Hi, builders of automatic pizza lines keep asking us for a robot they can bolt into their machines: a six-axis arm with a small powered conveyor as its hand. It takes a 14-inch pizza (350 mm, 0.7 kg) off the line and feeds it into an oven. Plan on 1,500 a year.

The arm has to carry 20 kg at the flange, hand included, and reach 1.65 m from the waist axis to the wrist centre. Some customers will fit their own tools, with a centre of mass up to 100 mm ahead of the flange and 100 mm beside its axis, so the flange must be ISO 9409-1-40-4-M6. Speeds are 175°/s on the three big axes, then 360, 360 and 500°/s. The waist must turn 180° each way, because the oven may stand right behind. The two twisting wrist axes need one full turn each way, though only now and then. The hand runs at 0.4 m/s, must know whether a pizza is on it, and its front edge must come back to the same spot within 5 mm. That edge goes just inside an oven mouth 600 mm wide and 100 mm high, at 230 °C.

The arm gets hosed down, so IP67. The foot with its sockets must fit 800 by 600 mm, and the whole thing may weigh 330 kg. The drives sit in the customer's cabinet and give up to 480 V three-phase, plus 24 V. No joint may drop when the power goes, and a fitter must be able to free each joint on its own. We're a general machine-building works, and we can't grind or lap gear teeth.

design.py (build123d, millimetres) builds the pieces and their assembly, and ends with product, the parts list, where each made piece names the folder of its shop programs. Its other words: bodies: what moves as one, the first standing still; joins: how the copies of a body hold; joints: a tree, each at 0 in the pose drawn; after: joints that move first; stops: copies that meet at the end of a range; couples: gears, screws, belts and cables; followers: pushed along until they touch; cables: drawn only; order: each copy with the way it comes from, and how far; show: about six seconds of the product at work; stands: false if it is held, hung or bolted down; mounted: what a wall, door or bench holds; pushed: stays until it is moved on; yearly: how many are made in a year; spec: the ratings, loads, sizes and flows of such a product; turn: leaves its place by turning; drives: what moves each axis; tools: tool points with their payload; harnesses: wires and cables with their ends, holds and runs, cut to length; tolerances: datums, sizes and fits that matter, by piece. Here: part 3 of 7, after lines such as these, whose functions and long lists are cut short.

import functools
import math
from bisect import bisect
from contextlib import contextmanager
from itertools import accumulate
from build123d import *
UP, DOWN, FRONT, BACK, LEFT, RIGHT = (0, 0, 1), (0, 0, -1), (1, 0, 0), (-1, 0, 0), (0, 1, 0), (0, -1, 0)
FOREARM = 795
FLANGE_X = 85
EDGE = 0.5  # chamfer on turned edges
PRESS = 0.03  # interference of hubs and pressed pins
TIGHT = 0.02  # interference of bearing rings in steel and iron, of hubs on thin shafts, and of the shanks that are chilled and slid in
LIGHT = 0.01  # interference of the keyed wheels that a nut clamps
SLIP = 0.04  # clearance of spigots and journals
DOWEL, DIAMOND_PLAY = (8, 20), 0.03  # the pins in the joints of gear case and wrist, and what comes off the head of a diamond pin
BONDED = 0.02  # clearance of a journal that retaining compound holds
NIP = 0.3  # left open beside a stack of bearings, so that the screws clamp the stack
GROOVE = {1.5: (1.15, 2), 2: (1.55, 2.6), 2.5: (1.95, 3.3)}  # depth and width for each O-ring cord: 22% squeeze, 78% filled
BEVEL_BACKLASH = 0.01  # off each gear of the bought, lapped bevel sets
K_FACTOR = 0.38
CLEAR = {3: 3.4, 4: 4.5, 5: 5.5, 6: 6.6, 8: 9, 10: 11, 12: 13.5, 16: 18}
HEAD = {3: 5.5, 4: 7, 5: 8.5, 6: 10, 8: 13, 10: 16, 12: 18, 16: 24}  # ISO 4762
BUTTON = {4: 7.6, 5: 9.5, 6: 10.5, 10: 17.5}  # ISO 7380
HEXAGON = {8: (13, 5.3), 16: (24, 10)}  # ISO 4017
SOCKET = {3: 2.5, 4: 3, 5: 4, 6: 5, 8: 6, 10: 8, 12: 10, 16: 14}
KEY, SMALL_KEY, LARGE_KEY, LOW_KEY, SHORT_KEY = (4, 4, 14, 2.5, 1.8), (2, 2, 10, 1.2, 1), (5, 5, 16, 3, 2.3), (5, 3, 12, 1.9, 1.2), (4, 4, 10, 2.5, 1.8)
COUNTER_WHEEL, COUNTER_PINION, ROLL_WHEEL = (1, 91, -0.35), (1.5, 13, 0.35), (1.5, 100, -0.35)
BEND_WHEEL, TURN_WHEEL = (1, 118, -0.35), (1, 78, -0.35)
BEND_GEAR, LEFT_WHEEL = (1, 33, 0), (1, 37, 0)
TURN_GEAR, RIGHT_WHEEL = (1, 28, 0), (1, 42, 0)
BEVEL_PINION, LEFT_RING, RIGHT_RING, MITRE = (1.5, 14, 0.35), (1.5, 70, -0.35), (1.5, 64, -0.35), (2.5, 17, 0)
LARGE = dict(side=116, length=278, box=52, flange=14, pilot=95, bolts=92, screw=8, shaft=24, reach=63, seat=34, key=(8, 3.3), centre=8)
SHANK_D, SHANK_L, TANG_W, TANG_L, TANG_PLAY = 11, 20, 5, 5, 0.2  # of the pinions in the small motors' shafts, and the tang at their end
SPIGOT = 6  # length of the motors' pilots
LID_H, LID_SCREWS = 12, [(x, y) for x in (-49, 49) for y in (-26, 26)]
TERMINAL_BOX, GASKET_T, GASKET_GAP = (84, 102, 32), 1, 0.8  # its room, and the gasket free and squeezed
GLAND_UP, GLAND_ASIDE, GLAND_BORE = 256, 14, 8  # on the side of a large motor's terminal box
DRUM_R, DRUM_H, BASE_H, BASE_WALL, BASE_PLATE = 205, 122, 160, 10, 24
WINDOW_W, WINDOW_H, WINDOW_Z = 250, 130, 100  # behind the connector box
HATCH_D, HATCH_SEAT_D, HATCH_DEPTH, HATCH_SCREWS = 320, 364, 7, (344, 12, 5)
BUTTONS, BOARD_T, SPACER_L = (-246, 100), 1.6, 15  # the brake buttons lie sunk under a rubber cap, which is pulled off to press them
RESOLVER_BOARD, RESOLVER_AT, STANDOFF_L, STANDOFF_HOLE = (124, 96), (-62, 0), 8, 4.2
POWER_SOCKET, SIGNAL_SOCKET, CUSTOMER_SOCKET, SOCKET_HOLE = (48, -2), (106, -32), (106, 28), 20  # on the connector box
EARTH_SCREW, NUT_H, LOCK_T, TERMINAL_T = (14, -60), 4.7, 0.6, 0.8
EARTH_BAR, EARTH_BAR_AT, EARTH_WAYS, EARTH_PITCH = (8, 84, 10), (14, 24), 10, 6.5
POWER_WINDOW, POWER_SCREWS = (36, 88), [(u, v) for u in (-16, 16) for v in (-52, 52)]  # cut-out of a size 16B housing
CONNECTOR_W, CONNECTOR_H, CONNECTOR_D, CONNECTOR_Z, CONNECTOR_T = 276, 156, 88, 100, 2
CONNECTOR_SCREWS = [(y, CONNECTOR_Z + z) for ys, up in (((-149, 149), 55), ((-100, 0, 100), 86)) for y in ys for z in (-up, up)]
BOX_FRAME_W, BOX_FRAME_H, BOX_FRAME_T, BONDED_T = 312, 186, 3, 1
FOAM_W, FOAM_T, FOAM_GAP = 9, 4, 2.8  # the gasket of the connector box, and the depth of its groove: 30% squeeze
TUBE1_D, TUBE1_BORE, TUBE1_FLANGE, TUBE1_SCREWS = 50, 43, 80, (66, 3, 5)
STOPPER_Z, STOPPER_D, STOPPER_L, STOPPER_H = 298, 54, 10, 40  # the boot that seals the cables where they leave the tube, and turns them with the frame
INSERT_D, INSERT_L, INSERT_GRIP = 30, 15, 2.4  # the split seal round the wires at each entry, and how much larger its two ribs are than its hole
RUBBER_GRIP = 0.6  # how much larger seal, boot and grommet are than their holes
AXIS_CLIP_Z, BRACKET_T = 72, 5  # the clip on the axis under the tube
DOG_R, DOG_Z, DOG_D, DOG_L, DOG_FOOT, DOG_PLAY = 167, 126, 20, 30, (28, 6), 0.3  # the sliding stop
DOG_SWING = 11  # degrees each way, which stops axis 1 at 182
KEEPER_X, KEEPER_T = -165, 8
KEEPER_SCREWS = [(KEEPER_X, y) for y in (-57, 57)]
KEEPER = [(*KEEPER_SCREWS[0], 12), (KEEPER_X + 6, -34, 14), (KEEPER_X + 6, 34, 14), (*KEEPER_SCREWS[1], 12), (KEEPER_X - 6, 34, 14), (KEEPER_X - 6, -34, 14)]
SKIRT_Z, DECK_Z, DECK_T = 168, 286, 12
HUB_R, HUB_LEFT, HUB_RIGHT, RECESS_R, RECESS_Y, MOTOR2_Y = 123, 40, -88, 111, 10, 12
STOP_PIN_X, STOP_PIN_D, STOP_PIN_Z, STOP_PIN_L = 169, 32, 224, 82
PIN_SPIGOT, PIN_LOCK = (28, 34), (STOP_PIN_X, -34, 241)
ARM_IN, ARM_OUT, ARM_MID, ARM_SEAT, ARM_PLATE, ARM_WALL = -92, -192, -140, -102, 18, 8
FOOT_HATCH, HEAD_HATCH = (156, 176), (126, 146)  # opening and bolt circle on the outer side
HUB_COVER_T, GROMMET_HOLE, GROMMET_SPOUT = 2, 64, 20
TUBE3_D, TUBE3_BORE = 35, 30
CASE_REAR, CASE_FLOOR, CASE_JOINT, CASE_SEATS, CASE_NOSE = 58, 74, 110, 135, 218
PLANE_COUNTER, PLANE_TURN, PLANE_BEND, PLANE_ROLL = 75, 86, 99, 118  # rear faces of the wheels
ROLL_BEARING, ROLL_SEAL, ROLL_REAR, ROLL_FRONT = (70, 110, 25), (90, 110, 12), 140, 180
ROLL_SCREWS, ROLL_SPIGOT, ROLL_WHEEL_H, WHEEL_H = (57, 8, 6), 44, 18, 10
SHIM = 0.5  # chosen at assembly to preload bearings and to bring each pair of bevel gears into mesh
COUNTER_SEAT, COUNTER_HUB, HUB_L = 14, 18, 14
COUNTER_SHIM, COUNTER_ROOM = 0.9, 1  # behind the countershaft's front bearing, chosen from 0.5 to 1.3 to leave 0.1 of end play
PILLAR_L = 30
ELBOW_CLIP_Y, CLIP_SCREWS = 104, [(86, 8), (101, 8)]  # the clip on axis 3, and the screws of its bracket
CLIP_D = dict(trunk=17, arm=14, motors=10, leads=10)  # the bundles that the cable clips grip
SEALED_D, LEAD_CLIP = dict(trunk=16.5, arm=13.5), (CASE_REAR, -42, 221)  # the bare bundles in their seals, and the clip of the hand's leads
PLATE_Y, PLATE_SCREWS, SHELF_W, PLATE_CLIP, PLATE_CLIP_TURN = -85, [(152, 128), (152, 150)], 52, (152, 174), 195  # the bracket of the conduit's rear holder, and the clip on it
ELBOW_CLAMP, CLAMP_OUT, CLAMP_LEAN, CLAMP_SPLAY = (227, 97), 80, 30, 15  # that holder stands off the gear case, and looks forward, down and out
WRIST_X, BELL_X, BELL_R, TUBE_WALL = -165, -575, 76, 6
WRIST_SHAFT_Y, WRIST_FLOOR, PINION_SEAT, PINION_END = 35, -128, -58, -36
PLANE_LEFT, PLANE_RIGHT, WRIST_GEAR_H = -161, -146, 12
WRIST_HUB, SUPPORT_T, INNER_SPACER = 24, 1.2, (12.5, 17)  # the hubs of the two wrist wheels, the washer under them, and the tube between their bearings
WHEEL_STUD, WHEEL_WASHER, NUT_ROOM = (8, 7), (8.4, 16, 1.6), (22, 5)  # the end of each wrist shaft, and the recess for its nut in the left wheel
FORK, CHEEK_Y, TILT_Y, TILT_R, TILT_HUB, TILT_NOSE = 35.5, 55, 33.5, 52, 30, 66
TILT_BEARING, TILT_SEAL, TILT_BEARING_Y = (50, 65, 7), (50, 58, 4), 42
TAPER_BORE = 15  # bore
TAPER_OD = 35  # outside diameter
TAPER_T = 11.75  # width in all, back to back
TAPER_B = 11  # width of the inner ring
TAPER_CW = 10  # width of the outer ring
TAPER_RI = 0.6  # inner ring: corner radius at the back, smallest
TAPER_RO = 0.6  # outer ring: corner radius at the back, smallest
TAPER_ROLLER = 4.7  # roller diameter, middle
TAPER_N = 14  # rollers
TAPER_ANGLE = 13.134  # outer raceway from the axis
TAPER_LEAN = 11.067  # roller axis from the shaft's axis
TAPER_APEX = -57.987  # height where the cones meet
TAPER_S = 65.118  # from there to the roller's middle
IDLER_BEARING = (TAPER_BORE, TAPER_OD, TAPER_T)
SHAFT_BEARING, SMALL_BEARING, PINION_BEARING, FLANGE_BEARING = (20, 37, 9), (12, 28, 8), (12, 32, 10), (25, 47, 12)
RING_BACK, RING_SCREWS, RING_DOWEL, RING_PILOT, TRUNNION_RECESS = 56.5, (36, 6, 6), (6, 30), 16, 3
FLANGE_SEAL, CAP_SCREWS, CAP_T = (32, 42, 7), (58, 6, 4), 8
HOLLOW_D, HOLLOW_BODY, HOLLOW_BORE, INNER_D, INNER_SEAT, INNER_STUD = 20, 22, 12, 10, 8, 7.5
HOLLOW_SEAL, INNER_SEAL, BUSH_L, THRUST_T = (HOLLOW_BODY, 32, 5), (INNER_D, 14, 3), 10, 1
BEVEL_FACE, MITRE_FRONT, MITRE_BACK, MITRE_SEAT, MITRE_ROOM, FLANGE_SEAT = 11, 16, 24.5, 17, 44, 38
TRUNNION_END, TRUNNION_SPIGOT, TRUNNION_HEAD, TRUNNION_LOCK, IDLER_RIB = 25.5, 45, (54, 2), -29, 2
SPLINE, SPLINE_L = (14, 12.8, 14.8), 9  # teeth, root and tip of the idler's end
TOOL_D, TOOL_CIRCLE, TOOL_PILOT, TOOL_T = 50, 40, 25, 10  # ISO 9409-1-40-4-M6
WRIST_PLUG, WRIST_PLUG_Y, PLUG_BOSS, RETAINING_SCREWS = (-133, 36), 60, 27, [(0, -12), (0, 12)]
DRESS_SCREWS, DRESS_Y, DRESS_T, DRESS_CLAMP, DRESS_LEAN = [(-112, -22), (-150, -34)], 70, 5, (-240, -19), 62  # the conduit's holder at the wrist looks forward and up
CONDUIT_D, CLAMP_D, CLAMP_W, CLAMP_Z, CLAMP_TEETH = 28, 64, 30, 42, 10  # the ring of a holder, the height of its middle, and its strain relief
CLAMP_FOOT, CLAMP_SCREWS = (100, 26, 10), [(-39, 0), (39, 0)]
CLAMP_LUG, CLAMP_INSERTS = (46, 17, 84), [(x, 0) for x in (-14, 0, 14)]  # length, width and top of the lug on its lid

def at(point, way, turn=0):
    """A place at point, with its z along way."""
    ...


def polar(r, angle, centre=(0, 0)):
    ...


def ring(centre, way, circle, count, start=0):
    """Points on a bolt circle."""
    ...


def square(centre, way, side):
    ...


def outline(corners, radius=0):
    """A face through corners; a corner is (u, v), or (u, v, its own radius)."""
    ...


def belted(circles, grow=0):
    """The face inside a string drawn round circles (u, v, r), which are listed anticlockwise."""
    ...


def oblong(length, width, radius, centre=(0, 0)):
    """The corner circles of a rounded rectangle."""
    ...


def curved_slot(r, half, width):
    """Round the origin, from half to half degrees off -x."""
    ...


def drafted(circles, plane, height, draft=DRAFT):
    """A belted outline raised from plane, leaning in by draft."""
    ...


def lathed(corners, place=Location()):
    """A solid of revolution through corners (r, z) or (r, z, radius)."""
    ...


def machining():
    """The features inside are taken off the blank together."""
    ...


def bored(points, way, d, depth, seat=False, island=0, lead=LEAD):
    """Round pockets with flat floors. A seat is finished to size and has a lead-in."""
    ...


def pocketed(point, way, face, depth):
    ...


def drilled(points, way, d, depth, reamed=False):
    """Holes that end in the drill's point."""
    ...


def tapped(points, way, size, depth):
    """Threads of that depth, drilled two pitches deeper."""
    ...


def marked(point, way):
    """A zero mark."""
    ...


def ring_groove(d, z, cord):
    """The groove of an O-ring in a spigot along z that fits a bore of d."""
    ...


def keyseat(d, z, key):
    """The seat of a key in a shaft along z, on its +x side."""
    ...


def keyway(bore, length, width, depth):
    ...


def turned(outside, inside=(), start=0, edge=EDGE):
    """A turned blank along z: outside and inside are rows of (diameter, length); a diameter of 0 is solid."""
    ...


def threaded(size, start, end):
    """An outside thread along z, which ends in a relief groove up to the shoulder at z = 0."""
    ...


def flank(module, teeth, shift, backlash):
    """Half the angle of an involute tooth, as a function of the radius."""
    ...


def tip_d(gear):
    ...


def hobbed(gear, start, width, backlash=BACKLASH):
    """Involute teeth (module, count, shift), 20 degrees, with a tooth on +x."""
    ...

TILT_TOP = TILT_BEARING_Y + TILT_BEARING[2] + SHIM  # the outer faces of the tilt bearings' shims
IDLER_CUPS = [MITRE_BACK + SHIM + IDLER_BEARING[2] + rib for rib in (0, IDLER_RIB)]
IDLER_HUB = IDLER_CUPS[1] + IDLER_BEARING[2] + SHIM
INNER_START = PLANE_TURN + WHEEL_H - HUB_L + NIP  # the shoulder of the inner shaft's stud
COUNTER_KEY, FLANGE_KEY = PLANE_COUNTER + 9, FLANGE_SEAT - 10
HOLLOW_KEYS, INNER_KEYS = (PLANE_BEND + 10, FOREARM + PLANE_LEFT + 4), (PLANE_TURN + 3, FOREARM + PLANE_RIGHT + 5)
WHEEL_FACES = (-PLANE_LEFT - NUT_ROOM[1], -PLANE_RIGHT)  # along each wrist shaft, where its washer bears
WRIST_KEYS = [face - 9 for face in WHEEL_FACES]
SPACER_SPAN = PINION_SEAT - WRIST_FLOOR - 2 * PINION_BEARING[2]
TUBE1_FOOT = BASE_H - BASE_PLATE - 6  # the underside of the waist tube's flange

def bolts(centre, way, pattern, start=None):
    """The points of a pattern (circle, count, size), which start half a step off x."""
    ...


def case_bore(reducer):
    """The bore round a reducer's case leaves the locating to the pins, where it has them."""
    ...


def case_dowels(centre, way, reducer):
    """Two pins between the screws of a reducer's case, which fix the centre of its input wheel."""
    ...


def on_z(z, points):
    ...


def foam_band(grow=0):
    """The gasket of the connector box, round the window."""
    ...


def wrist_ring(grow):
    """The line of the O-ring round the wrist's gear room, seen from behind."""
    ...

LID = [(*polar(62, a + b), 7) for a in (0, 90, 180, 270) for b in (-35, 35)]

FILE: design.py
def keyed_wheel(gear, width, bore, hub, length, key, tight=PRESS, edge=EDGE, recess=None):
    """Teeth from z = 0, a hub above them; pressed onto a key, up to a shoulder. recess: diameter and depth of the room for a nut."""
    inside = [recess, (bore - tight, length - recess[1])] if recess else [(bore - tight, length)]
    with BuildPart() as wheel, machining():
        turned([(tip_d(gear), width), (hub, length - width)], inside, edge=edge)
        hobbed(gear, 0, width)
        keyway(bore, length, key[0], key[4])
    return wheel.part


def make_counter_wheel():
    return keyed_wheel(COUNTER_WHEEL, WHEEL_H, COUNTER_SEAT, 26, COUNTER_HUB, LARGE_KEY)


def make_bend_wheel():
    return keyed_wheel(BEND_WHEEL, WHEEL_H, HOLLOW_D, 26, PLANE_ROLL - PLANE_BEND, LOW_KEY)


def make_turn_wheel():
    return keyed_wheel(TURN_WHEEL, WHEEL_H, INNER_SEAT, 20, HUB_L, SMALL_KEY, TIGHT, 0.3)


def make_bend_gear():
    return keyed_wheel(BEND_GEAR, WRIST_GEAR_H, HOLLOW_D, 26, PLANE_LEFT + WRIST_GEAR_H - WRIST_X, LOW_KEY)


def make_turn_gear():
    return keyed_wheel(TURN_GEAR, WRIST_GEAR_H, INNER_SEAT, 18, HUB_L, SMALL_KEY, TIGHT, 0.3)


def make_left_wheel():
    return keyed_wheel(LEFT_WHEEL, WRIST_GEAR_H, PINION_BEARING[0], WRIST_HUB, WRIST_FLOOR - SUPPORT_T - PLANE_LEFT, KEY, LIGHT, recess=NUT_ROOM)


def make_right_wheel():
    return keyed_wheel(RIGHT_WHEEL, WRIST_GEAR_H, PINION_BEARING[0], WRIST_HUB, WRIST_FLOOR - SUPPORT_T - PLANE_RIGHT, KEY, LIGHT)


def make_roll_wheel():
    """Its hub preloads the two taper roller bearings of the forearm through a shim; it holds the rear bearing and seal of the hollow shaft."""
    length = ROLL_REAR - PLANE_ROLL
    with BuildPart() as wheel, machining():
        turned([(tip_d(ROLL_WHEEL), ROLL_WHEEL_H), (82, length - ROLL_WHEEL_H), (ROLL_SPIGOT - SLIP, 7)],
               [(SHAFT_BEARING[1] - TIGHT, SHAFT_BEARING[2]), (HOLLOW_SEAL[1], HOLLOW_SEAL[2] + 1), (HOLLOW_BODY + 4, length + 6 - SHAFT_BEARING[2] - HOLLOW_SEAL[2])])
        hobbed(ROLL_WHEEL, 0, ROLL_WHEEL_H)
        drilled(bolts((0, 0, 0), UP, ROLL_SCREWS), DOWN, CLEAR[6], length + 1)
    return wheel.part


def make_countershaft():
    """Its front journal slides into the bearing that waits in the gear case, on retaining compound."""
    bore, _, width = SMALL_BEARING
    seat, teeth = PLANE_COUNTER + COUNTER_HUB, PLANE_ROLL - 2
    with BuildPart() as shaft:
        turned([(bore, width), (COUNTER_SEAT, seat - CASE_FLOOR), (16.5, teeth - seat), (tip_d(COUNTER_PINION), ROLL_WHEEL_H + 4), (16, 1), (bore - BONDED, width + COUNTER_ROOM)], start=CASE_FLOOR - width)
        hobbed(COUNTER_PINION, teeth, ROLL_WHEEL_H + 4)
        keyseat(COUNTER_SEAT, COUNTER_KEY, LARGE_KEY)
    return shaft.part


def make_hollow_shaft():
    """Each bearing lies between a shoulder and the hub of a gear; each end holds a bush and a seal of the inner shaft."""
    rear, front, end = PLANE_ROLL + SHAFT_BEARING[2], FOREARM + WRIST_X - SHAFT_BEARING[2], FOREARM + PLANE_LEFT + WRIST_GEAR_H
    mouth = (INNER_SEAL[1], BUSH_L + INNER_SEAL[2])
    with BuildPart() as shaft:
        turned([(HOLLOW_D, rear - PLANE_BEND), (HOLLOW_BODY, front - rear), (HOLLOW_D, end - front)], [mouth, (HOLLOW_BORE, end - PLANE_BEND - 2 * mouth[1]), mouth], start=PLANE_BEND, edge=0.3)
        for z in HOLLOW_KEYS:
            keyseat(HOLLOW_D, z, LOW_KEY)
    return shaft.part


def make_inner_shaft():
    """A shim at its rear shoulder sets the end play; the nut on its stud draws the turn wheel on."""
    rear, front = PLANE_TURN + WHEEL_H, FOREARM + PLANE_RIGHT + WRIST_GEAR_H - HUB_L
    with BuildPart() as shaft:
        turned([(6, INNER_STUD), (INNER_SEAT, rear - INNER_START), (INNER_D, front - rear), (INNER_SEAT, HUB_L)], start=-INNER_STUD, edge=0.2)
        threaded(6, -INNER_STUD, -2)
        for z in INNER_KEYS:
            keyseat(INNER_SEAT, z - INNER_START, SMALL_KEY)
    return shaft.part


def make_bearing_spacer():
    with BuildPart() as spacer:
        turned([(PINION_BEARING[1] - 0.2, SPACER_SPAN)], [(PINION_BEARING[1] - 6, SPACER_SPAN)])
    return spacer.part


def make_inner_spacer():
    """With its shim it sets the preload of a wrist shaft's bearings, and takes the force of the nut past their balls."""
    bore, d = INNER_SPACER
    with BuildPart() as spacer:
        turned([(d, SPACER_SPAN - SHIM)], [(bore, SPACER_SPAN - SHIM)], edge=0.3)
    return spacer.part


def make_left_trunnion():
    """Screwed and dowelled to the tilt body with the ring gear, on flange sealant."""
    length = TILT_TOP - TILT_Y + TRUNNION_RECESS
    with BuildPart() as trunnion:
        turned([(TILT_BEARING[0], length), (RING_PILOT - SLIP, 5)], start=TILT_TOP - length)
        drilled(bolts((0, 0, TILT_TOP), UP, RING_SCREWS), UP, CLEAR[6], length + 1)
        drilled(ring((0, 0, TILT_TOP), UP, RING_SCREWS[0], 2), UP, 6, length + 1, reamed=True)
    return trunnion.part


def make_right_trunnion():
    """Pressed by its head into the tilt body up to its shoulder, and locked by a set screw; the two threads take a puller. The idler of axis 6 runs in it."""
    top, seat = TILT_TOP + TRUNNION_HEAD[1], IDLER_BEARING[1] - TIGHT
    with BuildPart() as trunnion:
        turned([(TRUNNION_SPIGOT, TILT_Y - TRUNNION_END), (TILT_BEARING[0], TILT_TOP - TILT_Y), TRUNNION_HEAD],
               [(seat, IDLER_CUPS[0] - TRUNNION_END), (IDLER_BEARING[1] - 6, IDLER_RIB), (seat, top - IDLER_CUPS[1])], start=TRUNNION_END, edge=0.3)
        tapped(ring((0, 0, top), UP, (TILT_BEARING[0] + IDLER_BEARING[1]) / 2, 2), UP, 4, 8)
    return trunnion.part

def make_tool_flange():
    track, end = FLANGE_SEAT + 2 * FLANGE_BEARING[2], MITRE_FRONT + NIP
    with BuildPart() as flange:
        turned([(MITRE_SEAT, FLANGE_SEAT - end), (FLANGE_BEARING[0], track - FLANGE_SEAT), (FLANGE_SEAL[0], FLANGE_X - TOOL_T - track), (TOOL_D, TOOL_T)], [(0, FLANGE_X - 5 - end), (TOOL_PILOT, 5)], start=end)
        tapped(ring((0, 0, FLANGE_X), UP, TOOL_CIRCLE, 4, 45), UP, 6, TOOL_T + 2.5)  # ISO 9409-1-40-4-M6
        drilled([(TOOL_CIRCLE / 2, 0, FLANGE_X)], UP, 6, 7, reamed=True)
        tapped([(0, 0, end)], DOWN, 6, 12)
        keyseat(MITRE_SEAT, FLANGE_KEY, LARGE_KEY)
        marked((-TOOL_D / 2, 0, FLANGE_X - TOOL_T / 2), BACK)
    return flange.part


def make_nose_cap():
    spigot = TILT_NOSE + NIP - FLANGE_SEAT - 2 * FLANGE_BEARING[2]
    with BuildPart() as cap:
        turned([(FLANGE_BEARING[1] - SLIP, spigot), (2 * TILT_Y - 1, CAP_T)], [(39, spigot + CAP_T - FLANGE_SEAL[2]), (FLANGE_SEAL[1], FLANGE_SEAL[2])], start=-spigot)
        drilled(bolts((0, 0, CAP_T), UP, CAP_SCREWS), UP, CLEAR[4], CAP_T + 1)
        marked((0.5 - TILT_Y, 0, CAP_T / 2), BACK)  # for axes 5 and 6
    return cap.part


def make_waist_cable_tube():
    length = DECK_Z - 1 - BASE_H + BASE_PLATE
    with BuildPart() as tube:
        turned([(TUBE1_FLANGE, 6), (TUBE1_D - SLIP, length)], [(TUBE1_BORE, length + 6)], start=-6, edge=1)
        drilled(bolts((0, 0, -6), DOWN, TUBE1_SCREWS), DOWN, CLEAR[5], 7)
    return tube.part


def make_elbow_cable_tube():
    length = ARM_PLATE - ARM_SEAT - 1
    with BuildPart() as tube:
        turned([(TUBE3_D + 5, 3), (TUBE3_D + 2 * PRESS, ARM_PLATE), (TUBE3_D, length - ARM_PLATE)], [(TUBE3_BORE, length + 3)], start=-3, edge=0.8)
    return tube.part


def make_stop_dog():
    """The waist's pin pushes it to either end of its slot, which lets axis 1 pass a whole turn before it is stopped."""
    with BuildPart() as dog:
        turned([DOG_FOOT, (DOG_D, DOG_L)])
    return dog.part


def make_waist_stop_pin():
    """It bends in a runaway, and is then drawn out and renewed."""
    with BuildPart() as pin:
        turned([(PIN_SPIGOT[0] - SLIP, PIN_SPIGOT[1]), (STOP_PIN_D, STOP_PIN_L)], start=-PIN_SPIGOT[1])
    return pin.part


def bevel(gear, mate, inside):
    """A straight bevel gear with its apex at the origin and a tooth on +x. inside: its section from the heel's root round to the toe's."""
    module, teeth, shift = gear
    cone = math.atan2(teeth, mate[1])
    reach, virtual = module * teeth / 2 / math.sin(cone), teeth / math.cos(cone)
    toe, top, root = 1 - min(BEVEL_FACE / reach, 1 / 3), module * (1 + shift), module * (shift - 1.25)
    heel = lambda rise: Vector(reach * math.sin(cone) + rise * math.cos(cone), 0, reach * math.cos(cone) - rise * math.sin(cone))
    half, pitch = flank(module, virtual, shift, BEVEL_BACKLASH), module * virtual / 2
    on_cone = lambda rise, way: heel(rise).rotate(Axis.Z, way * math.degrees(math.pi - virtual * half(pitch + rise)) / teeth)
    side = lambda rise, way: on_cone(rise, way) * (reach ** 2 / on_cone(rise, way).dot(heel(0)))
    rises = (root, root / 2 - 0.1, -0.2, top / 2, top + 0.3)
    gap = lambda f: Wire([*(Edge.make_three_point_arc(*(side(h, way) * f for h in rises[k:k + 3])) for way in (-1, 1) for k in (0, 2)), *(Edge.make_line(side(h, -1) * f, side(h, 1) * f) for h in rises[::4])])
    cutter = Solid.make_loft([gap(toe - 0.02), gap(1.02)], ruled=True)
    corners = [heel(root - 0.8) * toe, heel(top) * toe, heel(top), heel(root - 0.8)]
    with BuildPart() as part:
        add(lathed([(p.X, p.Z) for p in corners] + inside + ([] if inside[-1][0] else [(0, corners[0].Z)])))
        add([Rot(0, 0, 360 * (k + 0.5) / teeth) * cutter for k in range(teeth)], mode=Mode.SUBTRACT)
    return part.part


def bevel_pinion(mate, face, key):
    """On its own shaft; a shim behind its shoulder sets the mesh. Its stud draws the spur wheel on, and the nut there clamps wheel, inner rings and spacer."""
    r, back, shoulder = PINION_BEARING[0] / 2, mate[0] * mate[1] / 2 + 1.5, -PINION_SEAT - SHIM
    seat, stud_r, end = face - NIP, WHEEL_STUD[0] / 2, face + WHEEL_STUD[1]
    with BuildPart() as shaft:
        add(bevel(BEVEL_PINION, mate, [(9, back), (9, shoulder), (r, shoulder), (r, seat - EDGE), (r - EDGE, seat), (stud_r, seat), (stud_r, end - EDGE), (stud_r - EDGE, end), (0, end)]))
        keyseat(2 * r, key, KEY)
    return shaft.part


def make_left_bevel_pinion():
    return bevel_pinion(LEFT_RING, WHEEL_FACES[0], WRIST_KEYS[0])


def make_right_bevel_pinion():
    return bevel_pinion(RIGHT_RING, WHEEL_FACES[1], WRIST_KEYS[1])


def make_left_ring_gear():
    r, back, hub, rim = LEFT_RING[0] * LEFT_RING[1] / 2, RING_BACK - WRIST_SHAFT_Y, TILT_TOP - WRIST_SHAFT_Y, TRUNNION_HEAD[0] / 2
    with BuildPart() as gear, machining():
        add(bevel(LEFT_RING, BEVEL_PINION, [(r - 1, back - 3), (rim, back - 1), (rim - 2, back), (RING_PILOT / 2, back), (RING_PILOT / 2, hub), (rim, hub), (rim, hub + 0.5), (r - 14, hub + 0.5)]))
        drilled(bolts((0, 0, back), UP, RING_SCREWS), UP, CLEAR[6], back - hub + 1)
        drilled(ring((0, 0, back), UP, RING_SCREWS[0], 2), UP, 6, back - hub + 1, reamed=True)
    return gear.part


def spline():
    teeth, root, tip = SPLINE
    return outline([polar(d / 2, 360 * (k + f) / teeth) for k in range(teeth) for d, f in ((root, -0.35), (tip, -0.15), (tip, 0.15), (root, 0.35))])


def make_right_ring_gear():
    r, hub, bore = RIGHT_RING[0] * RIGHT_RING[1] / 2, IDLER_HUB - WRIST_SHAFT_Y, SPLINE[1] / 2 - 1
    with BuildPart() as gear:
        add(bevel(RIGHT_RING, BEVEL_PINION, [(r - 1, hub + 2), (26, hub + 6.5), (13, hub + 6.5), (12, hub + SPLINE_L), (bore, hub + SPLINE_L), (bore, hub), (10.5, hub), (10.5, hub + 1), (28, hub + 1), (29, hub - 1), (r - 11.5, hub - 1)]))
        extrude(Pos(0, 0, hub) * spline(), SPLINE_L, dir=UP, mode=Mode.SUBTRACT)
    return gear.part


def mitre(inside):
    """Its tips are turned off so that it passes the bore of the tilt body."""
    with BuildPart() as gear:
        add(bevel(MITRE, MITRE, [(17, MITRE_BACK), *inside]))
        bored([(0, 0, MITRE_BACK)], UP, MITRE_ROOM + 10, MITRE_BACK, island=MITRE_ROOM - 0.5)
    return gear.part


def make_mitre_gear():
    bore, hub = (MITRE_SEAT - PRESS) / 2, FLANGE_SEAT - SHIM
    with BuildPart() as gear:
        add(mitre([(15, MITRE_BACK), (15, hub), (bore, hub), (bore, MITRE_FRONT), (11.5, MITRE_FRONT)]))
        keyway(MITRE_SEAT, hub, LARGE_KEY[0], LARGE_KEY[4])
    return gear.part


def make_idler_shaft():
    """The other mitre gear, in one piece with its shaft, which is tight in both bearing cones."""
    r, end = (IDLER_BEARING[0] + TIGHT) / 2, IDLER_HUB + SPLINE_L - NIP
    with BuildPart() as shaft:
        add(mitre([(r, MITRE_BACK), (r, IDLER_HUB - NIP), (0, IDLER_HUB - NIP)]))
        extrude(Pos(0, 0, IDLER_HUB - NIP) * spline(), SPLINE_L, dir=UP)
        tapped([(0, 0, end)], UP, 6, 14)
    return shaft.part


# ================================================================ bought units
def motor_parts(motor):
    """Where the inside of a motor lies: the radius of its room, and the z of front bearing, magnets, rear bearing, brake, resolver and end."""
    end = motor["box"] + 4 - motor["length"]
    return round(0.27 * motor["side"]), -16, end + 54, end + 44, end + 18, end + 2, end


def motor_sockets(motor):
    """The mouths of the power and the resolver socket, and the way the plugs come out."""
    if motor["box"]:
        return [(GLAND_ASIDE + x, -24, -GLAND_UP) for x in (2, -16)], LEFT
    if motor["key"]:
        return [(x, motor["side"] / 2 + 4, 36 - motor["length"]) for x in (-11, 11)], LEFT
    return [(x, 0, -motor["length"] - 4) for x in (-11, 11)], DOWN


def make_motor_stator(motor):
    side, length, box = motor["side"], motor["length"], motor["box"]
    room, front, _, rear, brake, _, end = motor_parts(motor)
    (power, signal), out = motor_sockets(motor)
    notch, pilot = side - motor["bolts"] + HEAD[motor["screw"]] + 3, (motor["pilot"] - SLIP) / 2
    with BuildPart() as stator:
        add(drafted(oblong(side, side, 7), Plane.XY, -motor["flange"], 0))
        with BuildSketch(Plane.XY.offset(-motor["flange"])):
            Rectangle(side - 2, side - 2)
        extrude(amount=motor["flange"] + box - length)
        if box:
            add(drafted(oblong(side, side, 3), Plane.XY.offset(-length), box, 0))
        for x, y, _ in square((0, 0, 0), UP, side):  # flutes for the screws
            pocketed((x, y, -motor["flange"]), UP, belted(oblong(notch, notch, HEAD[motor["screw"]] / 2 + 1)), length)
        add(lathed([(0, 0), (pilot, 0), (pilot, SPIGOT - 1), (pilot - 1, SPIGOT), (0, SPIGOT)]))
        ring_groove(motor["pilot"], SPIGOT / 2, 2)
        drilled(square((0, 0, 0), UP, motor["bolts"]), UP, CLEAR[motor["screw"]], motor["flange"] + 1)
        r = motor["shaft"] / 2 + 3.1
        add(lathed([(0, SPIGOT), (r, SPIGOT), (r, front + 8), (r + 6, front + 8), (r + 6, front), (room, front), (room, rear + 9.5), (r + 4, rear + 9.5), (r + 4, rear + 8.1), (r + 6, rear + 8.1), (r + 6, rear), (room + 4, rear), (room + 4, brake), (room - 2, brake), (room - 2, end), (0, end)]), mode=Mode.SUBTRACT)
        if box:  # the terminal box
            pocketed((0, 0, -length), DOWN, belted(oblong(*TERMINAL_BOX)), box - 2)
            tapped(on_z(-length, LID_SCREWS), DOWN, 5, 10)
            tapped([(GLAND_ASIDE, side / 2, -GLAND_UP)], LEFT, 16, 9)
            add(at((Vector(power) + Vector(signal)) / 2, out) * Solid.make_box(38, 14, 28, Plane((-19, -7, -28))))
            pocketed(power, out, belted(oblong(14, 10, 0.5)), 4)
            pocketed(signal, out, belted(oblong(16, 5, 0.5)), 4)
        else:  # two sealed M12 sockets, IEC 61076-2
            add([lathed([(0, -5), (8, -5), (8, 0), (0, 0)], at(p, out)) for p in (power, signal)])
            bored([power, signal], out, 12, 4, island=8)
    return stator.part


def make_motor_rotor(motor):
    room, front, magnets, rear, _, resolver, _ = motor_parts(motor)
    d, reach, seat = motor["shaft"], motor["reach"], motor["seat"]
    with BuildPart() as rotor:
        turned([(d - 4, rear - resolver), (d + 6, magnets - rear), (2 * room - 2, front - 2 - magnets), (d + 6, 2 - front + (reach - seat or SPIGOT)), (d, seat - SPIGOT * (reach == seat))], start=resolver)
        if motor["key"]:
            width, height = motor["key"]
            add(drafted([(0, reach - 2 - width / 2, width / 2), (0, reach - seat + 2 + width / 2, width / 2)], Plane.YZ, d / 2 + height - 0.3, 0))
            tapped([(0, 0, reach)], UP, motor["centre"], 2.4 * motor["centre"])  # DIN 332 D
        else:
            bored([(0, 0, reach)], UP, SHANK_D, SHANK_L, seat=True, lead=EDGE)
            pocketed((0, 0, reach - SHANK_L), UP, Face.make_rect(SHANK_D + TIGHT, TANG_W), TANG_L + 1)
    return rotor.part


def plain_ring(bore, d, width, inner=0, outer=0):
    """inner and outer are the chamfers of its bore and its rim."""
    ends = lambda r, edge: [(r + edge, 0), (r, abs(edge)), (r, width - abs(edge)), (r + edge, width)] if edge else [(r, 0), (r, width)]
    with BuildPart() as part:
        add(lathed(ends(d / 2, -outer) + ends(bore / 2, inner)[::-1]))
    return part.part


def make_motor_bearing(motor):
    """The balls and cage of a motor's bearing, between their tracks."""
    return plain_ring(motor["shaft"] + 6.1, motor["shaft"] + 18.1, 8)


def make_motor_brake(motor):
    room, _, _, rear, brake, _, _ = motor_parts(motor)
    return plain_ring(motor["shaft"] - 3.6, 2 * room + 8, rear - brake - 1)


def make_motor_resolver(motor):
    room, _, _, _, brake, resolver, _ = motor_parts(motor)
    return plain_ring(motor["shaft"] - 3.4, 2 * room - 4, brake - resolver - 1)


def make_reducer_case(size):
    """The pin ring of a cycloidal reducer; z runs from the output face."""
    r, rib, flange, body_r, seat = size["carrier"] / 2 + 0.3, size["carrier"] / 2 - 8, size["flange"] / 2, (size["case"] - SLIP) / 2, size["seat"]
    with BuildPart() as case:
        add(lathed([(r, 12), (body_r - 1, 12), (body_r - 1, seat - size["thick"]), (flange, seat - size["thick"]), (flange, seat), (body_r, seat), (body_r, size["length"] - 1), (body_r - 1, size["length"]), (r, size["length"]),
                    (r, seat + 2), (rib, seat + 2), (rib, 26), (r, 26)]))
        ring_groove(case_bore(size), seat + 6, 2.5)
        drilled(bolts((0, 0, seat), DOWN, size["bolts"]), UP, CLEAR[size["bolts"][2]], size["thick"] + 1)
        if "dowel" in size:
            drilled(case_dowels((0, 0, seat), UP, size), UP, size["dowel"][0], size["thick"] + 1, reamed=True)
    return case.part


def make_reducer_carrier(size):
    r, length, seat = (size["carrier"] - SLIP) / 2, size["length"], size["seat"]
    if "sleeve" in size:
        bore = size["sleeve"][1] / 2 + 0.1
        inside = [(bore, length), (bore, 38.1), (bore + 4, 38.1), (bore + 4, 29.9), (bore, 29.9), (bore, 0)]
    else:
        inside = [(20.1, length), (20.1, 44.9), (12.1, 44.9), (12.1, 7), (0, 7), (0, 0)]
    with BuildPart() as carrier:
        add(lathed([(r - 1, 0), (r, 1), (r, 25.9), (r - 8.3, 25.9), (r - 8.3, seat + 2.1), (r, seat + 2.1), (r, length), *inside]))
        if "pilot" in size:
            add(lathed([(bore, 0), (bore, -5), (size["pilot"] / 2 - 1, -5), ((size["pilot"] - SLIP) / 2, -4), ((size["pilot"] - SLIP) / 2, 0)]))
        if "ring" in size:
            depth, width = GROOVE[2.5]
            bored([(0, 0, 0)], DOWN, size["ring"] + width, depth, island=size["ring"] - width)
        tapped(bolts((0, 0, 0), UP, size["output"]), DOWN, size["output"][2], 20)
    return carrier.part


def make_reducer_sleeve(size, top, pattern):
    """The hollow input of a reducer, with the face for its centre wheel at top."""
    bore, d, head = (v / 2 for v in size["sleeve"])
    under = size["length"] + 0.5
    with BuildPart() as part:
        add(lathed([(bore, 3), (d, 3), (d, 30), (d + 3.9, 30), (d + 3.9, 38), (d, 38), (d, under), (head, under), (head, top), (bore + 3, top), (bore + 3, top + 4), (bore, top + 4)]))
        tapped(bolts((0, 0, top), UP, pattern), UP, pattern[2], top - under)
    return part.part


def make_reducer_input_gear():
    """The sun gear of the shoulder's reducer, with the keyed bore for the motor."""
    top = MOTOR2_Y - ARM_SEAT - LARGE["reach"] + LARGE["seat"]
    with BuildPart() as gear:
        turned([(24, 37), (40, top - 45)], [(0, top - 8 - LARGE["seat"] - 1), (LARGE["shaft"], LARGE["seat"] + 1)], start=8)
        add(Pos(0, 0, top - LARGE["seat"]) * Solid.make_box(LARGE["shaft"] / 2 + LARGE["key"][1], LARGE["key"][0], LARGE["seat"], Plane((0, -LARGE["key"][0] / 2, 0))), mode=Mode.SUBTRACT)
    return gear.part


def ring_step(size):
    return size[0] + 0.32 * (size[1] - size[0])


def balls(size, grow=0):
    """What the balls of a bearing sweep."""
    return Pos(0, 0, size[2] / 2) * Solid.make_torus(ring_step(size) / 2 + 1.35, 2.4 + grow)


def make_inner_ring(size, cage=0):
    with BuildPart() as part:
        add(plain_ring(size[0], ring_step(size), size[2], inner=0.3))
        if cage:
            add(balls(size, 0.05), mode=Mode.SUBTRACT)
    return part.part


def make_outer_ring(size, cage=0):
    with BuildPart() as part:
        add(plain_ring(ring_step(size) + 0.4 + cage, size[1], size[2], outer=0.3))
        if cage:
            add(balls(size, 0.05), mode=Mode.SUBTRACT)
    return part.part


def make_ball_cage(size):
    with BuildPart() as cage:
        add([plain_ring(ring_step(size) + 1.2, ring_step(size) + 4.2, size[2]), balls(size)])
    return cage.part


def make_taper_cup(size):
    r, h, w = size[1] / 2, (size[1] - size[0]) / 2, size[2]
    with BuildPart() as cup:
        add(lathed([(r - a * h, b * w) for a, b in ((0.45, 0), (0.05, 0), (0, 0.04), (0, 0.76), (0.175, 0.76))]))
    return cup.part


def make_taper_cone(size):
    """The inner ring with its rollers."""
    r, h, w = size[0] / 2, (size[1] - size[0]) / 2, size[2]
    with BuildPart() as cone:
        add(lathed([(r + a * h, b * w) for a, b in ((0, 0), (0.25, 0), (0.25, 0.08), (0.575, 0.08), (0.85, 0.84), (0.5, 0.88), (0.5, 1), (0.05, 1), (0, 0.96))]))
    return cone.part


def make_taper_outer_ring():
    slope = math.tan(math.radians(TAPER_ANGLE))
    with BuildPart() as ring:
        Cylinder(TAPER_OD / 2, TAPER_CW, align=(Align.CENTER, Align.CENTER, Align.MIN))
        fillet(ring.edges().filter_by(GeomType.CIRCLE).sort_by(Axis.Z)[0], TAPER_RO)
        Cone(0.04 - TAPER_APEX * slope, 0.04 + (TAPER_CW - TAPER_APEX) * slope, TAPER_CW, align=(Align.CENTER, Align.CENTER, Align.MIN), mode=Mode.SUBTRACT)
    return ring.part


def make_taper_inner_ring():
    half = math.radians(TAPER_ANGLE - TAPER_LEAN)  # the roller's own taper
    slope = math.tan(math.radians(TAPER_LEAN) - half)
    long = 0.68 * TAPER_B
    low, high = TAPER_T - 0.87 * TAPER_B, TAPER_T - 0.19 * TAPER_B  # the raceway lies between two ribs
    r_low, r_high = (low - TAPER_APEX) * slope + 0.05, (high - TAPER_APEX) * slope + 0.05
    cage = (TAPER_BORE + TAPER_OD) / 4 + 0.2 * TAPER_ROLLER
    flare = 0.41 * TAPER_B * math.tan(math.radians(TAPER_LEAN))
    with BuildPart() as ring:
        with Locations((0, 0, (low + high) / 2)):
            Cone(cage - flare, cage + flare, 0.82 * TAPER_B)
            Cone(cage - flare - 0.12 * TAPER_ROLLER, cage + flare - 0.12 * TAPER_ROLLER, 0.82 * TAPER_B, mode=Mode.SUBTRACT)
        with Locations(*[Rot(0, 0, 360 * k / TAPER_N) * Pos(0, 0, TAPER_APEX) * Rot(0, TAPER_LEAN, 0) * Pos(0, 0, TAPER_S) for k in range(TAPER_N)]):
            Cone((TAPER_S - long / 2) * math.tan(half), (TAPER_S + long / 2) * math.tan(half), long)
        with BuildSketch(Plane.XZ):
            Polygon((TAPER_BORE / 2, TAPER_T - TAPER_B), (r_low + 0.12 * TAPER_ROLLER, TAPER_T - TAPER_B), (r_low + 0.12 * TAPER_ROLLER, low), (r_low, low), (r_high, high),
                    (r_high + 0.35 * TAPER_ROLLER, high), (r_high + 0.35 * TAPER_ROLLER, TAPER_T), (TAPER_BORE / 2, TAPER_T), align=None)
        revolve(axis=Axis.Z)
        fillet(ring.edges().filter_by(GeomType.CIRCLE).group_by(Axis.Z)[-1].sort_by(SortBy.RADIUS)[0], TAPER_RI)
    return ring.part


def make_shaft_seal(size):
    """A lip seal, its air side on z = 0."""
    r, h, w = size[0] / 2, (size[1] - size[0]) / 2, size[2]
    section = [(0.93, 0), (1, 0.1), (1, 0.9), (0.93, 1), (0.76, 1), (0.74, 0.28), (0.36, 0.28), (0.42, 0.66), (0.36, 0.95), (0.23, 0.95), (0, 0.72), (0.2, 0.28), (0.22, 0)]
    with BuildPart() as seal:
        add(lathed([(r + a * h, b * w) for a, b in section]))
    return seal.part


def make_o_ring(d, cord):
    """Drawn unsqueezed; d is the middle of its cord."""
    with BuildPart() as seal:
        Torus(d / 2, cord / 2)
    return seal.part


def make_wrist_o_ring():
    with BuildPart() as seal:
        path = wrist_ring(GROOVE[2][1] / 2).outer_wire()
        with BuildSketch(Plane(path @ 0, z_dir=path % 0)):
            Circle(1)
        sweep(path=path)
    return seal.part


def make_gasket(face):
    """Drawn unsqueezed, about the middle of the gap that starts at z = 0."""
    with BuildPart() as gasket:
        extrude(Pos(0, 0, (GASKET_GAP - GASKET_T) / 2) * face, GASKET_T, dir=UP)
    return gasket.part


def make_lid_gasket():
    return make_gasket(holed(belted(LID).cut(belted(oblong(*TERMINAL_BOX))).face(), (LID_SCREWS, CLEAR[5])))


def make_hub_gasket(hatch):
    return make_gasket(holed(hub_cover_outline(hatch), ([(0, 0)], hatch[0])))


def make_box_gasket():
    """Drawn unsqueezed, about the middle of its groove."""
    with BuildPart() as gasket:
        extrude(Pos(0, 0, (FOAM_GAP - FOAM_T) / 2) * foam_band(), FOAM_T, dir=UP)
    return gasket.part


def make_bush(bore, length, flange, wall=1):
    r = bore / 2 + wall
    with BuildPart() as bush:
        add(lathed([(bore / 2 + 0.02, 1 - length), (r - 0.4, 1 - length), (r, 1.8 - length), (r, 0), (flange / 2, 0), (flange / 2, 1), (bore / 2 + 0.02, 1)]))
    return bush.part


def make_washer(bore, d, thickness):
    return plain_ring(bore, d, thickness)


def make_key(size):
    width, height, length, *_ = size
    with BuildPart() as key:
        with BuildSketch():
            SlotOverall(length, width)
        extrude(amount=height)
        chamfer(key.faces().sort_by(Axis.Z)[0].edges() + key.faces().sort_by(Axis.Z)[-1].edges(), 0.2)
    return key.part


def make_dowel(d, length):
    with BuildPart() as pin:
        turned([(d, length)], edge=d / 10)
    return pin.part


def make_diamond_pin(d, length, relieved):
    """Round where it is pressed in; its head, which is relieved long, bears only on two narrow lands, toward +y and -y."""
    with BuildPart() as pin:
        turned([(d + TIGHT, length - relieved), (d - DIAMOND_PLAY, relieved)], edge=d / 10)
        for side in (-1, 1):
            add(Solid.extrude(Pos(0, 0, length - relieved) * outline([(side * 0.07 * d, -0.5 * d), (side * d, -0.5 * d), (side * d, 0.5 * d), (side * 0.07 * d, 0.5 * d), (side * 0.35 * d, 0)]), (0, 0, relieved)), mode=Mode.SUBTRACT)
    return pin.part


def hexagon(across, start, height, mode=Mode.ADD):
    add(Solid.extrude(Pos(0, 0, start) * outline([polar(across / math.sqrt(3), 60 * k) for k in range(6)]), (0, 0, height)), mode=mode)


def shank(size, length):
    return [(0, -length), (size / 2 - 0.5, -length), (size / 2, 0.5 - length), (size / 2, 0)]


def make_cap_screw(size, length):
    with BuildPart() as screw:
        add(lathed([*shank(size, length), (HEAD[size] / 2, 0), (HEAD[size] / 2, 0.9 * size), (HEAD[size] / 2 - 0.1 * size, size), (0, size)]))
        hexagon(SOCKET[size], 0.45 * size, size, Mode.SUBTRACT)
    return screw.part


def make_button_screw(size, length):
    with BuildPart() as screw:
        add(lathed([*shank(size, length), (BUTTON[size] / 2, 0), (BUTTON[size] / 2, 0.1 * size), (0.4 * BUTTON[size], 0.36 * size, size / 2), (0.38 * size, 0.55 * size), (0, 0.55 * size)]))
        hexagon(0.6 * size, 0.15 * size, size, Mode.SUBTRACT)
    return screw.part


def make_hex_bolt(size, length):
    """ISO 4017."""
    across, height = HEXAGON[size]
    with BuildPart() as bolt:
        add(lathed([*shank(size, length), (0, 0)]))
        hexagon(across, 0, height)
    return bolt.part


def make_set_screw(size, length):
    """ISO 4026."""
    with BuildPart() as screw:
        add(lathed([*shank(size, length), (0, 0)]))
        hexagon(size / 2, -size / 2, size / 2, Mode.SUBTRACT)
    return screw.part


def make_oil_plug():
    """DIN 908 M14 x 1.5."""
    with BuildPart() as plug:
        add(lathed([*shank(14, 12), (9.5, 0), (9.5, 2.5), (9, 3), (0, 3)]))
        hexagon(6, -4, 7, Mode.SUBTRACT)
    return plug.part


def make_buffer(d, length, size, stud_length):
    with BuildPart() as buffer:
        add(lathed([*shank(size, stud_length), (d / 2, 0), (d / 2, length, 3), (0, length)]))
    return buffer.part


def make_gland():
    with BuildPart() as gland:
        add(lathed([(0, -7), (8, -7), (8, 0), (10, 0), (10, 20, 4), (0, 20)]))
        hexagon(22, 0, 4)
        hexagon(22, 8, 7)
        bored([(0, 0, 20)], UP, GLAND_BORE, 27)
    return gland.part


def clip_centre(d):
    """The middle of a P-clip's loop, from its screw."""
    return -d / 2 - 9, 0, d / 2 + 2.8


def make_p_clip(d):
    x, _, z = clip_centre(d)
    with BuildPart() as clip:
        with BuildSketch(Plane.XZ):
            with Locations((x, z)):
                Circle(z)
            with Locations((x, 0)):
                Rectangle(7.5 - x, 2, align=(Align.MIN, Align.MIN))
            with Locations((x, z)):
                Circle(d / 2, mode=Mode.SUBTRACT)
        extrude(amount=7.5, both=True)
        bored([(0, 0, 2)], UP, 6.4, 2)
    return clip.part


def make_pillar():
    """A hexagon pillar M6 x 30, with a stud and a tapped hole."""
    with BuildPart() as pillar:
        add(lathed([*shank(6, 9), (0, 0)]))
        hexagon(10, 0, PILLAR_L)
        tapped([(0, 0, PILLAR_L)], UP, 6, 12)
    return pillar.part


def make_board_spacer():
    return plain_ring(3, 6, SPACER_L)


def make_standoff():
    """Self-clinching, M3, blind; its head lies flush with the sheet's far face."""
    with BuildPart() as standoff:
        Cylinder((STANDOFF_HOLE + PRESS) / 2, STANDOFF_L + CONNECTOR_T, align=(Align.CENTER, Align.CENTER, Align.MIN))
        bored([(0, 0, STANDOFF_L + CONNECTOR_T)], UP, 3, STANDOFF_L - 1)
    return standoff.part


def make_power_socket():
    """A size 16B bulkhead housing with its insert and lever; the insert's earth contact makes first and breaks last."""
    with BuildPart() as socket:
        add(drafted(oblong(45, 114, 4), Plane.XY, 4, 0))
        add(drafted(oblong(43, 93, 6), Plane.XY, 28, 0))
        add(drafted(oblong(POWER_WINDOW[0] - 2, POWER_WINDOW[1] - 8, 3), Plane.XY, -14, 0))
        pocketed((0, 0, 28), UP, belted(oblong(36, 86, 4)), 12)
        add(drafted([(24, y, 3) for y in (-44, 44)], Plane.XY.offset(12), 22, 0))
        tapped(on_z(0, POWER_SCREWS), DOWN, 4, 4)
    return socket.part


def earth_ways():
    return [(0, EARTH_PITCH * (k - (EARTH_WAYS - 1) / 2)) for k in range(EARTH_WAYS)]


def earth_posts(centre=EARTH_BAR_AT):
    return [(centre[0], centre[1] + side * (EARTH_BAR[1] / 2 - 5)) for side in (-1, 1)]


def make_earth_bar():
    """One wire in each way, under a screw of its own."""
    width, _, height = EARTH_BAR
    with BuildPart() as bar:
        Box(*EARTH_BAR, align=(Align.CENTER, Align.CENTER, Align.MIN))
        add([lathed([(0, 0), (2.7, 0), (2.7, 2.4, 0.6), (0, 2.4)], at((width / 2, v, height / 2), FRONT)) for _, v in earth_ways()])
        bored(on_z(height, earth_ways()), UP, 3.6, height - 2)
        bored(on_z(height, earth_posts((0, 0))), UP, CLEAR[3], height)
    return bar.part


def make_round_socket():
    """An M23 panel socket."""
    with BuildPart() as socket:
        add(lathed([(0, -16), (SOCKET_HOLE / 2, -16), (SOCKET_HOLE / 2, 0), (13, 0), (13, 4), (11.5, 4), (11.5, 22), (9.5, 22), (9.5, 10), (0, 10)]))
    return socket.part


def make_nut(size, across, height):
    with BuildPart() as nut:
        hexagon(across, 0, height)
        bored([(0, 0, height)], UP, size, height)
    return nut.part


def make_lamp_foot():
    with BuildPart() as foot:
        add(lathed([*shank(8, 10), (24, 0), (24, 10), (20, 10), (20, 6), (0, 6)]))
    return foot.part


def make_lamp_dome():
    with BuildPart() as dome:
        add(lathed([(0, 6), (20 + TIGHT / 2, 6), (20 + TIGHT / 2, 10), (23, 10), (23, 32, 16), (0, 32)]))
    return dome.part


def make_relief_valve():
    with BuildPart() as valve:
        add(lathed([*shank(10, 10), (9, 0), (9, 56), (0, 56)]))
        hexagon(19, 0, 8)
    return valve.part


def make_valve_cap():
    with BuildPart() as cap:
        add(lathed([(0, 56), (9, 56), (9, 52), (10.5, 52), (10.5, 63, 2), (0, 63)]))
    return cap.part


def make_drain_valve():
    with BuildPart() as valve:
        add(lathed([*shank(10, 10), (7, 0), (7, 40), (0, 40)]))
        hexagon(17, 0, 9)
    return valve.part


def make_drain_cap():
    with BuildPart() as cap:
        add(lathed([(0, 40), (7, 40), (7, 18), (9, 18), (9, 46, 1.5), (0, 46)]))
    return cap.part


def make_seal_insert(kind):
    """Its two halves close round the bundle, and their gel flows between the single wires; it is pulled out by its lip when the harness is changed."""
    r, rib, bore = (INSERT_D + RUBBER_GRIP) / 2, (INSERT_D + INSERT_GRIP) / 2, SEALED_D[kind] / 2
    with BuildPart() as insert:
        add(lathed([(bore, -INSERT_L), (r - 1, -INSERT_L), (r, 2 - INSERT_L), *(p for z in (-10, -4) for p in ((r, z - 2), (rib, z - 0.5), (rib, z + 0.5), (r, z + 1))), (r, 0), (r + 2, 0), (r + 2, 2), (bore, 2)]))
    return insert.part


def make_conduit_clamp():
    """A split ring round the conduit, which runs along y; the leads come out between the teeth on its +y side."""
    r, half, bore, axis = CLAMP_D / 2, CLAMP_W / 2, CONDUIT_D / 2, at((0, 0, CLAMP_Z), LEFT)
    with BuildPart() as clamp:
        add(drafted(oblong(*CLAMP_FOOT[:2], 12), Plane.XY, CLAMP_FOOT[2], 0))
        add(drafted(oblong(CLAMP_D - 8, CLAMP_FOOT[1] - 2, 4), Plane.XY, CLAMP_Z, 0))
        add(drafted(oblong(*CLAMP_LUG[:2], 7.5), Plane.XY.offset(CLAMP_Z), CLAMP_LUG[2] - CLAMP_Z, 1))
        add(lathed([(0, -half - 5), (r - 6, -half - 5, 2), (r - 6, -half), (r, -half, 4), (r, half, 4), (r - 5, half), (r - 6, half + 6), (bore + 4, half + 6), (bore + 2, half + 24, 1), (0, half + 24)], axis))
        bored([(0, half + 24, CLAMP_Z)], LEFT, CONDUIT_D, CLAMP_W + 29)
        add([axis * Rot(0, 0, 360 * k / CLAMP_TEETH) * Solid.make_box(r, 6, 20, Plane((bore - 2, -3, half + 7))) for k in range(CLAMP_TEETH)], mode=Mode.SUBTRACT)
        add([Solid.make_box(1, CLAMP_W + 12, 1, Plane((side * (r - 0.3) - 0.5, -half - 6, CLAMP_Z + 2))) for side in (-1, 1)], mode=Mode.SUBTRACT)  # the seam of its lid
        bored(on_z(CLAMP_FOOT[2], CLAMP_SCREWS), UP, CLEAR[6], CLAMP_FOOT[2])
        bored(on_z(CLAMP_LUG[2], CLAMP_INSERTS), UP, 10, 8)
    return clamp.part


def make_clamp_insert():
    return plain_ring(5, 10, 8, 0.5)


# ================================================================ sheet metal
def allowance(thickness):
    """The flat length of a right-angled bend whose inner radius is the thickness."""
    return math.pi / 2 * (1 + K_FACTOR) * thickness


def holed(face, *rows):
    """A face less rows of round holes (points, diameter)."""
    return face.cut(*(Pos(*p) * Face(Wire.make_circle(d / 2)) for points, d in rows for p in points)).face()


def folded(flat, thickness, bends=()):
    """A blank on z = 0 with its right-angled bends (where it starts, heading of the flap, 1 up or -1 down), the outermost first."""
    solid = Solid.extrude(flat, (0, 0, thickness))
    for start, heading, way in bends:
        place = Pos(*start) * Rot(0, 0, heading)
        local = place.inverse() * solid
        near, flap = local.split(Plane.YZ, Keep.BOTTOM), local.split(Plane.YZ.offset(allowance(thickness)), Keep.TOP)
        axis = Axis((0, 0, thickness / 2 + way * 1.5 * thickness), (0, -way, 0))
        knee = Solid.revolve(max(near.faces().filter_by(Plane.YZ).group_by(Axis.X)[-1], key=lambda f: f.area), 90, axis)
        solid = place * near.fuse(knee, (Pos(-allowance(thickness), 0, 0) * flap).rotate(axis, 90)).solid()
    add(solid)


def disc(d):
    return Face(Wire.make_circle(d / 2))


def flat_ring(circle, count, start):
    return [polar(circle / 2, start + 360 * k / count) for k in range(count)]


def base_plate_outline():
    return holed(disc(HATCH_SEAT_D - 2), (flat_ring(*HATCH_SCREWS[:2], 180 / HATCH_SCREWS[1]), CLEAR[5]))


def make_base_plate():
    with BuildPart() as plate:
        folded(base_plate_outline(), 3)
    return plate.part


def hub_cover_outline(hatch):
    return holed(disc(hatch[1] + 16), (flat_ring(hatch[1], 4, 45), CLEAR[5]))


def make_shoulder_hub_cover():
    with BuildPart() as cover:
        folded(holed(hub_cover_outline(FOOT_HATCH), ([(0, 0)], GROMMET_HOLE)), HUB_COVER_T)
    return cover.part


def make_elbow_hub_cover():
    with BuildPart() as cover:
        folded(hub_cover_outline(HEAD_HATCH), HUB_COVER_T)
    return cover.part


def make_grommet():
    """The seal of the cables sits in its spout; its groove is drawn into the cover."""
    r, bore, nip = GROMMET_HOLE / 2, INSERT_D / 2, RUBBER_GRIP / 2
    with BuildPart() as grommet:
        add(lathed([(bore, -3), (r + 3, -3, 1), (r + 3, nip), (r + nip, nip), (r + nip, HUB_COVER_T - nip), (r + 3, HUB_COVER_T - nip), (r + 3, HUB_COVER_T + 3, 1), (bore + 5, HUB_COVER_T + 3, 3), (bore + 3, GROMMET_SPOUT), (bore, GROMMET_SPOUT)]))
    return grommet.part

def make_stopper():
    """Pushed into the frame over the cable tube. The seal in its neck grips the cables, and they twist freely below it."""
    r, bore, neck = (STOPPER_D + RUBBER_GRIP) / 2, INSERT_D / 2, STOPPER_H - INSERT_L
    with BuildPart() as stopper:
        add(lathed([(r - 4.5, -STOPPER_L), (r - 1, -STOPPER_L), (r - 0.1, 2 - STOPPER_L), (r, 0), (r + 3, 0), (r + 2.9, 3, 1), (r - 1.5, 3, 1.5), (bore + 4, neck, 12), (bore + 3.5, STOPPER_H), (bore, STOPPER_H), (bore, neck), (r - 5, 0)]))
    return stopper.part


def make_retaining_plate():
    """It holds the outer rings of both wrist shafts, clear of the wheels' hubs."""
    hubs = [(side * WRIST_SHAFT_Y, 0) for side in (-1, 1)]
    with BuildPart() as plate:
        folded(holed(belted(oblong(2 * WRIST_SHAFT_Y - 14, 34, 4)), (RETAINING_SCREWS, CLEAR[4]), (hubs, WRIST_HUB + 2)), 2)
    return plate.part


def make_trunk_bracket():
    """Under the flange of the waist's cable tube; its leg holds a clip on axis 1. z is down."""
    t, r, (aside, _, out) = BRACKET_T, TUBE1_FLANGE / 2, clip_centre(CLIP_D["trunk"])
    face, drop = out + PILLAR_L, TUBE1_FOOT - AXIS_CLIP_Z
    end = face + allowance(t) + drop - 3 * t + 2
    flat = belted([(end, 10 - r, 10), (end, r - 10, 10), (0, 0, r)])
    with BuildPart() as bracket:
        folded(holed(flat, ([(0, 0)], TUBE1_BORE + 3), (flat_ring(*TUBE1_SCREWS[:2], 180 / TUBE1_SCREWS[1]), CLEAR[5])), t, [((face - t, 0), 0, 1)])
        tapped([(face, -aside, drop)], BACK, 6, t + 2)
    return bracket.part


def make_elbow_bracket():
    """On the back of the gear case; its leg holds a clip on axis 3. u is y of the elbow, and v is down."""
    t, (aside, _, under) = BRACKET_T, clip_centre(CLIP_D["arm"])
    (first, up), reach = CLIP_SCREWS[0], CASE_REAR + aside
    end = under + allowance(t) + reach - 3 * t + 10
    flat = outline([(first - 9, -up - 8), (ELBOW_CLIP_Y + 10, -up - 8), (ELBOW_CLIP_Y + 10, end), (first - 9, end)], 4)
    with BuildPart() as bracket:
        folded(holed(flat, ([(y, -z) for y, z in CLIP_SCREWS], CLEAR[5])), t, [((0, under - t), 90, 1)])
        tapped([(ELBOW_CLIP_Y, under, reach)], RIGHT, 6, t + 2)
    return bracket.part


def make_stop_keeper():
    slot = curved_slot(DOG_R, DOG_SWING - math.degrees(DOG_PLAY / DOG_R), DOG_D + 2 * DOG_PLAY)
    with BuildPart() as plate:
        folded(holed(belted(KEEPER).cut(slot).face(), (KEEPER_SCREWS, CLEAR[10])), KEEPER_T)
    return plate.part


def resolver_posts():
    return [(RESOLVER_AT[0] + a * (RESOLVER_BOARD[0] / 2 - 5), RESOLVER_AT[1] + b * (RESOLVER_BOARD[1] / 2 - 5)) for a in (-1, 1) for b in (-1, 1)]


def make_connector_box():
    """The panel lies on z = 0 with its top and bottom folded up; the two sides and the frame are welded on, tight all round."""
    t, bend, v = CONNECTOR_T, allowance(CONNECTOR_T), CONNECTOR_H / 2 - 2 * CONNECTOR_T
    flat = Face.make_rect(CONNECTOR_W, 2 * (v + bend + CONNECTOR_D - BOX_FRAME_T - 2 * t)).cut(belted(oblong(*POWER_WINDOW, 3, POWER_SOCKET))).face()
    flat = holed(flat, ([EARTH_SCREW], CLEAR[5]), ([SIGNAL_SOCKET, CUSTOMER_SOCKET], SOCKET_HOLE), ([(POWER_SOCKET[0] + a, POWER_SOCKET[1] + b) for a, b in POWER_SCREWS], CLEAR[4]), (resolver_posts() + earth_posts(), STANDOFF_HOLE))
    with BuildPart() as box:
        folded(flat, t, [((0, v), 90, 1), ((0, -v), 270, 1)])
    return box.part


def make_box_side():
    t, half, depth = CONNECTOR_T, CONNECTOR_H / 2 - CONNECTOR_T, CONNECTOR_D - BOX_FRAME_T
    with BuildPart() as side:
        folded(outline([(-half, t, t), (half, t, t), (half, depth), (-half, depth)]), t)
    return side.part


def box_frame_outline():
    return holed(belted(oblong(BOX_FRAME_W, BOX_FRAME_H, 18)).cut(belted(oblong(WINDOW_W + 4, WINDOW_H + 4, 6))).face(), ([(y, z - CONNECTOR_Z) for y, z in CONNECTOR_SCREWS], CLEAR[5]))


def make_box_frame():
    with BuildPart() as frame:
        folded(box_frame_outline(), BOX_FRAME_T)
    return frame.part


ON_SHELF = at((0, -CLAMP_Z, CLAMP_OUT), LEFT, 90 - CLAMP_SPLAY)


def make_dress_bracket():
    """A flat bar on the wrist's left side, which carries the conduit's holder. u is x and v is z of the wrist."""
    low, high = (polar(x, DRESS_LEAN + 90, DRESS_CLAMP) for x, _ in CLAMP_SCREWS)
    with BuildPart() as bracket:
        folded(holed(belted([(*low, 13), (*DRESS_SCREWS[1], 14), (*DRESS_SCREWS[0], 12), (*high, 13)]), (DRESS_SCREWS, CLEAR[6])), DRESS_T)
        tapped(on_z(DRESS_T, [low, high]), UP, 6, DRESS_T + 2)
    return bracket.part


def make_conduit_plate():
    """An angle on the right of the gear case, whose shelf carries the conduit's rear holder. u runs along the shelf, and z out from the case."""
    t, half, (x, low), top = DRESS_T, SHELF_W / 2, PLATE_SCREWS[0], PLATE_CLIP[1] + 10
    end = t - CLAMP_Z - allowance(t) - (CLAMP_OUT + CLAMP_FOOT[0] / 2 - 2 * t)
    rows = [(x + 20, top), (x - 9, top), (x - 9, low - 9), (x + 30, low - 9)], PLATE_SCREWS, [PLATE_CLIP]
    corners, screws, clip = ([tuple((Vector(p) - Vector(ELBOW_CLAMP)).rotate(Axis.Z, CLAMP_LEAN))[:2] for p in row] for row in rows)
    with BuildPart() as plate:
        folded(holed(outline([(-half, end), (half, end), (half, -16), *corners, (-half, -20)], 6), (screws, CLEAR[5])), t, [((0, t - CLAMP_Z), -90, 1)])
        tapped(on_z(t, clip), UP, 6, t + 2)
        tapped([tuple((ON_SHELF * Pos(*p)).position) for p in CLAMP_SCREWS], LEFT, 6, t + 2)
    return plate.part


def board(size, centre, holes, pegs, peg_d):
    with BuildPart() as part:
        add(drafted(oblong(*size, 2, centre), Plane.XY, BOARD_T, 0))
        bored(on_z(BOARD_T, holes), UP, 3.2, BOARD_T)
        bored(on_z(BOARD_T, pegs), UP, peg_d, BOARD_T)
    return part.part
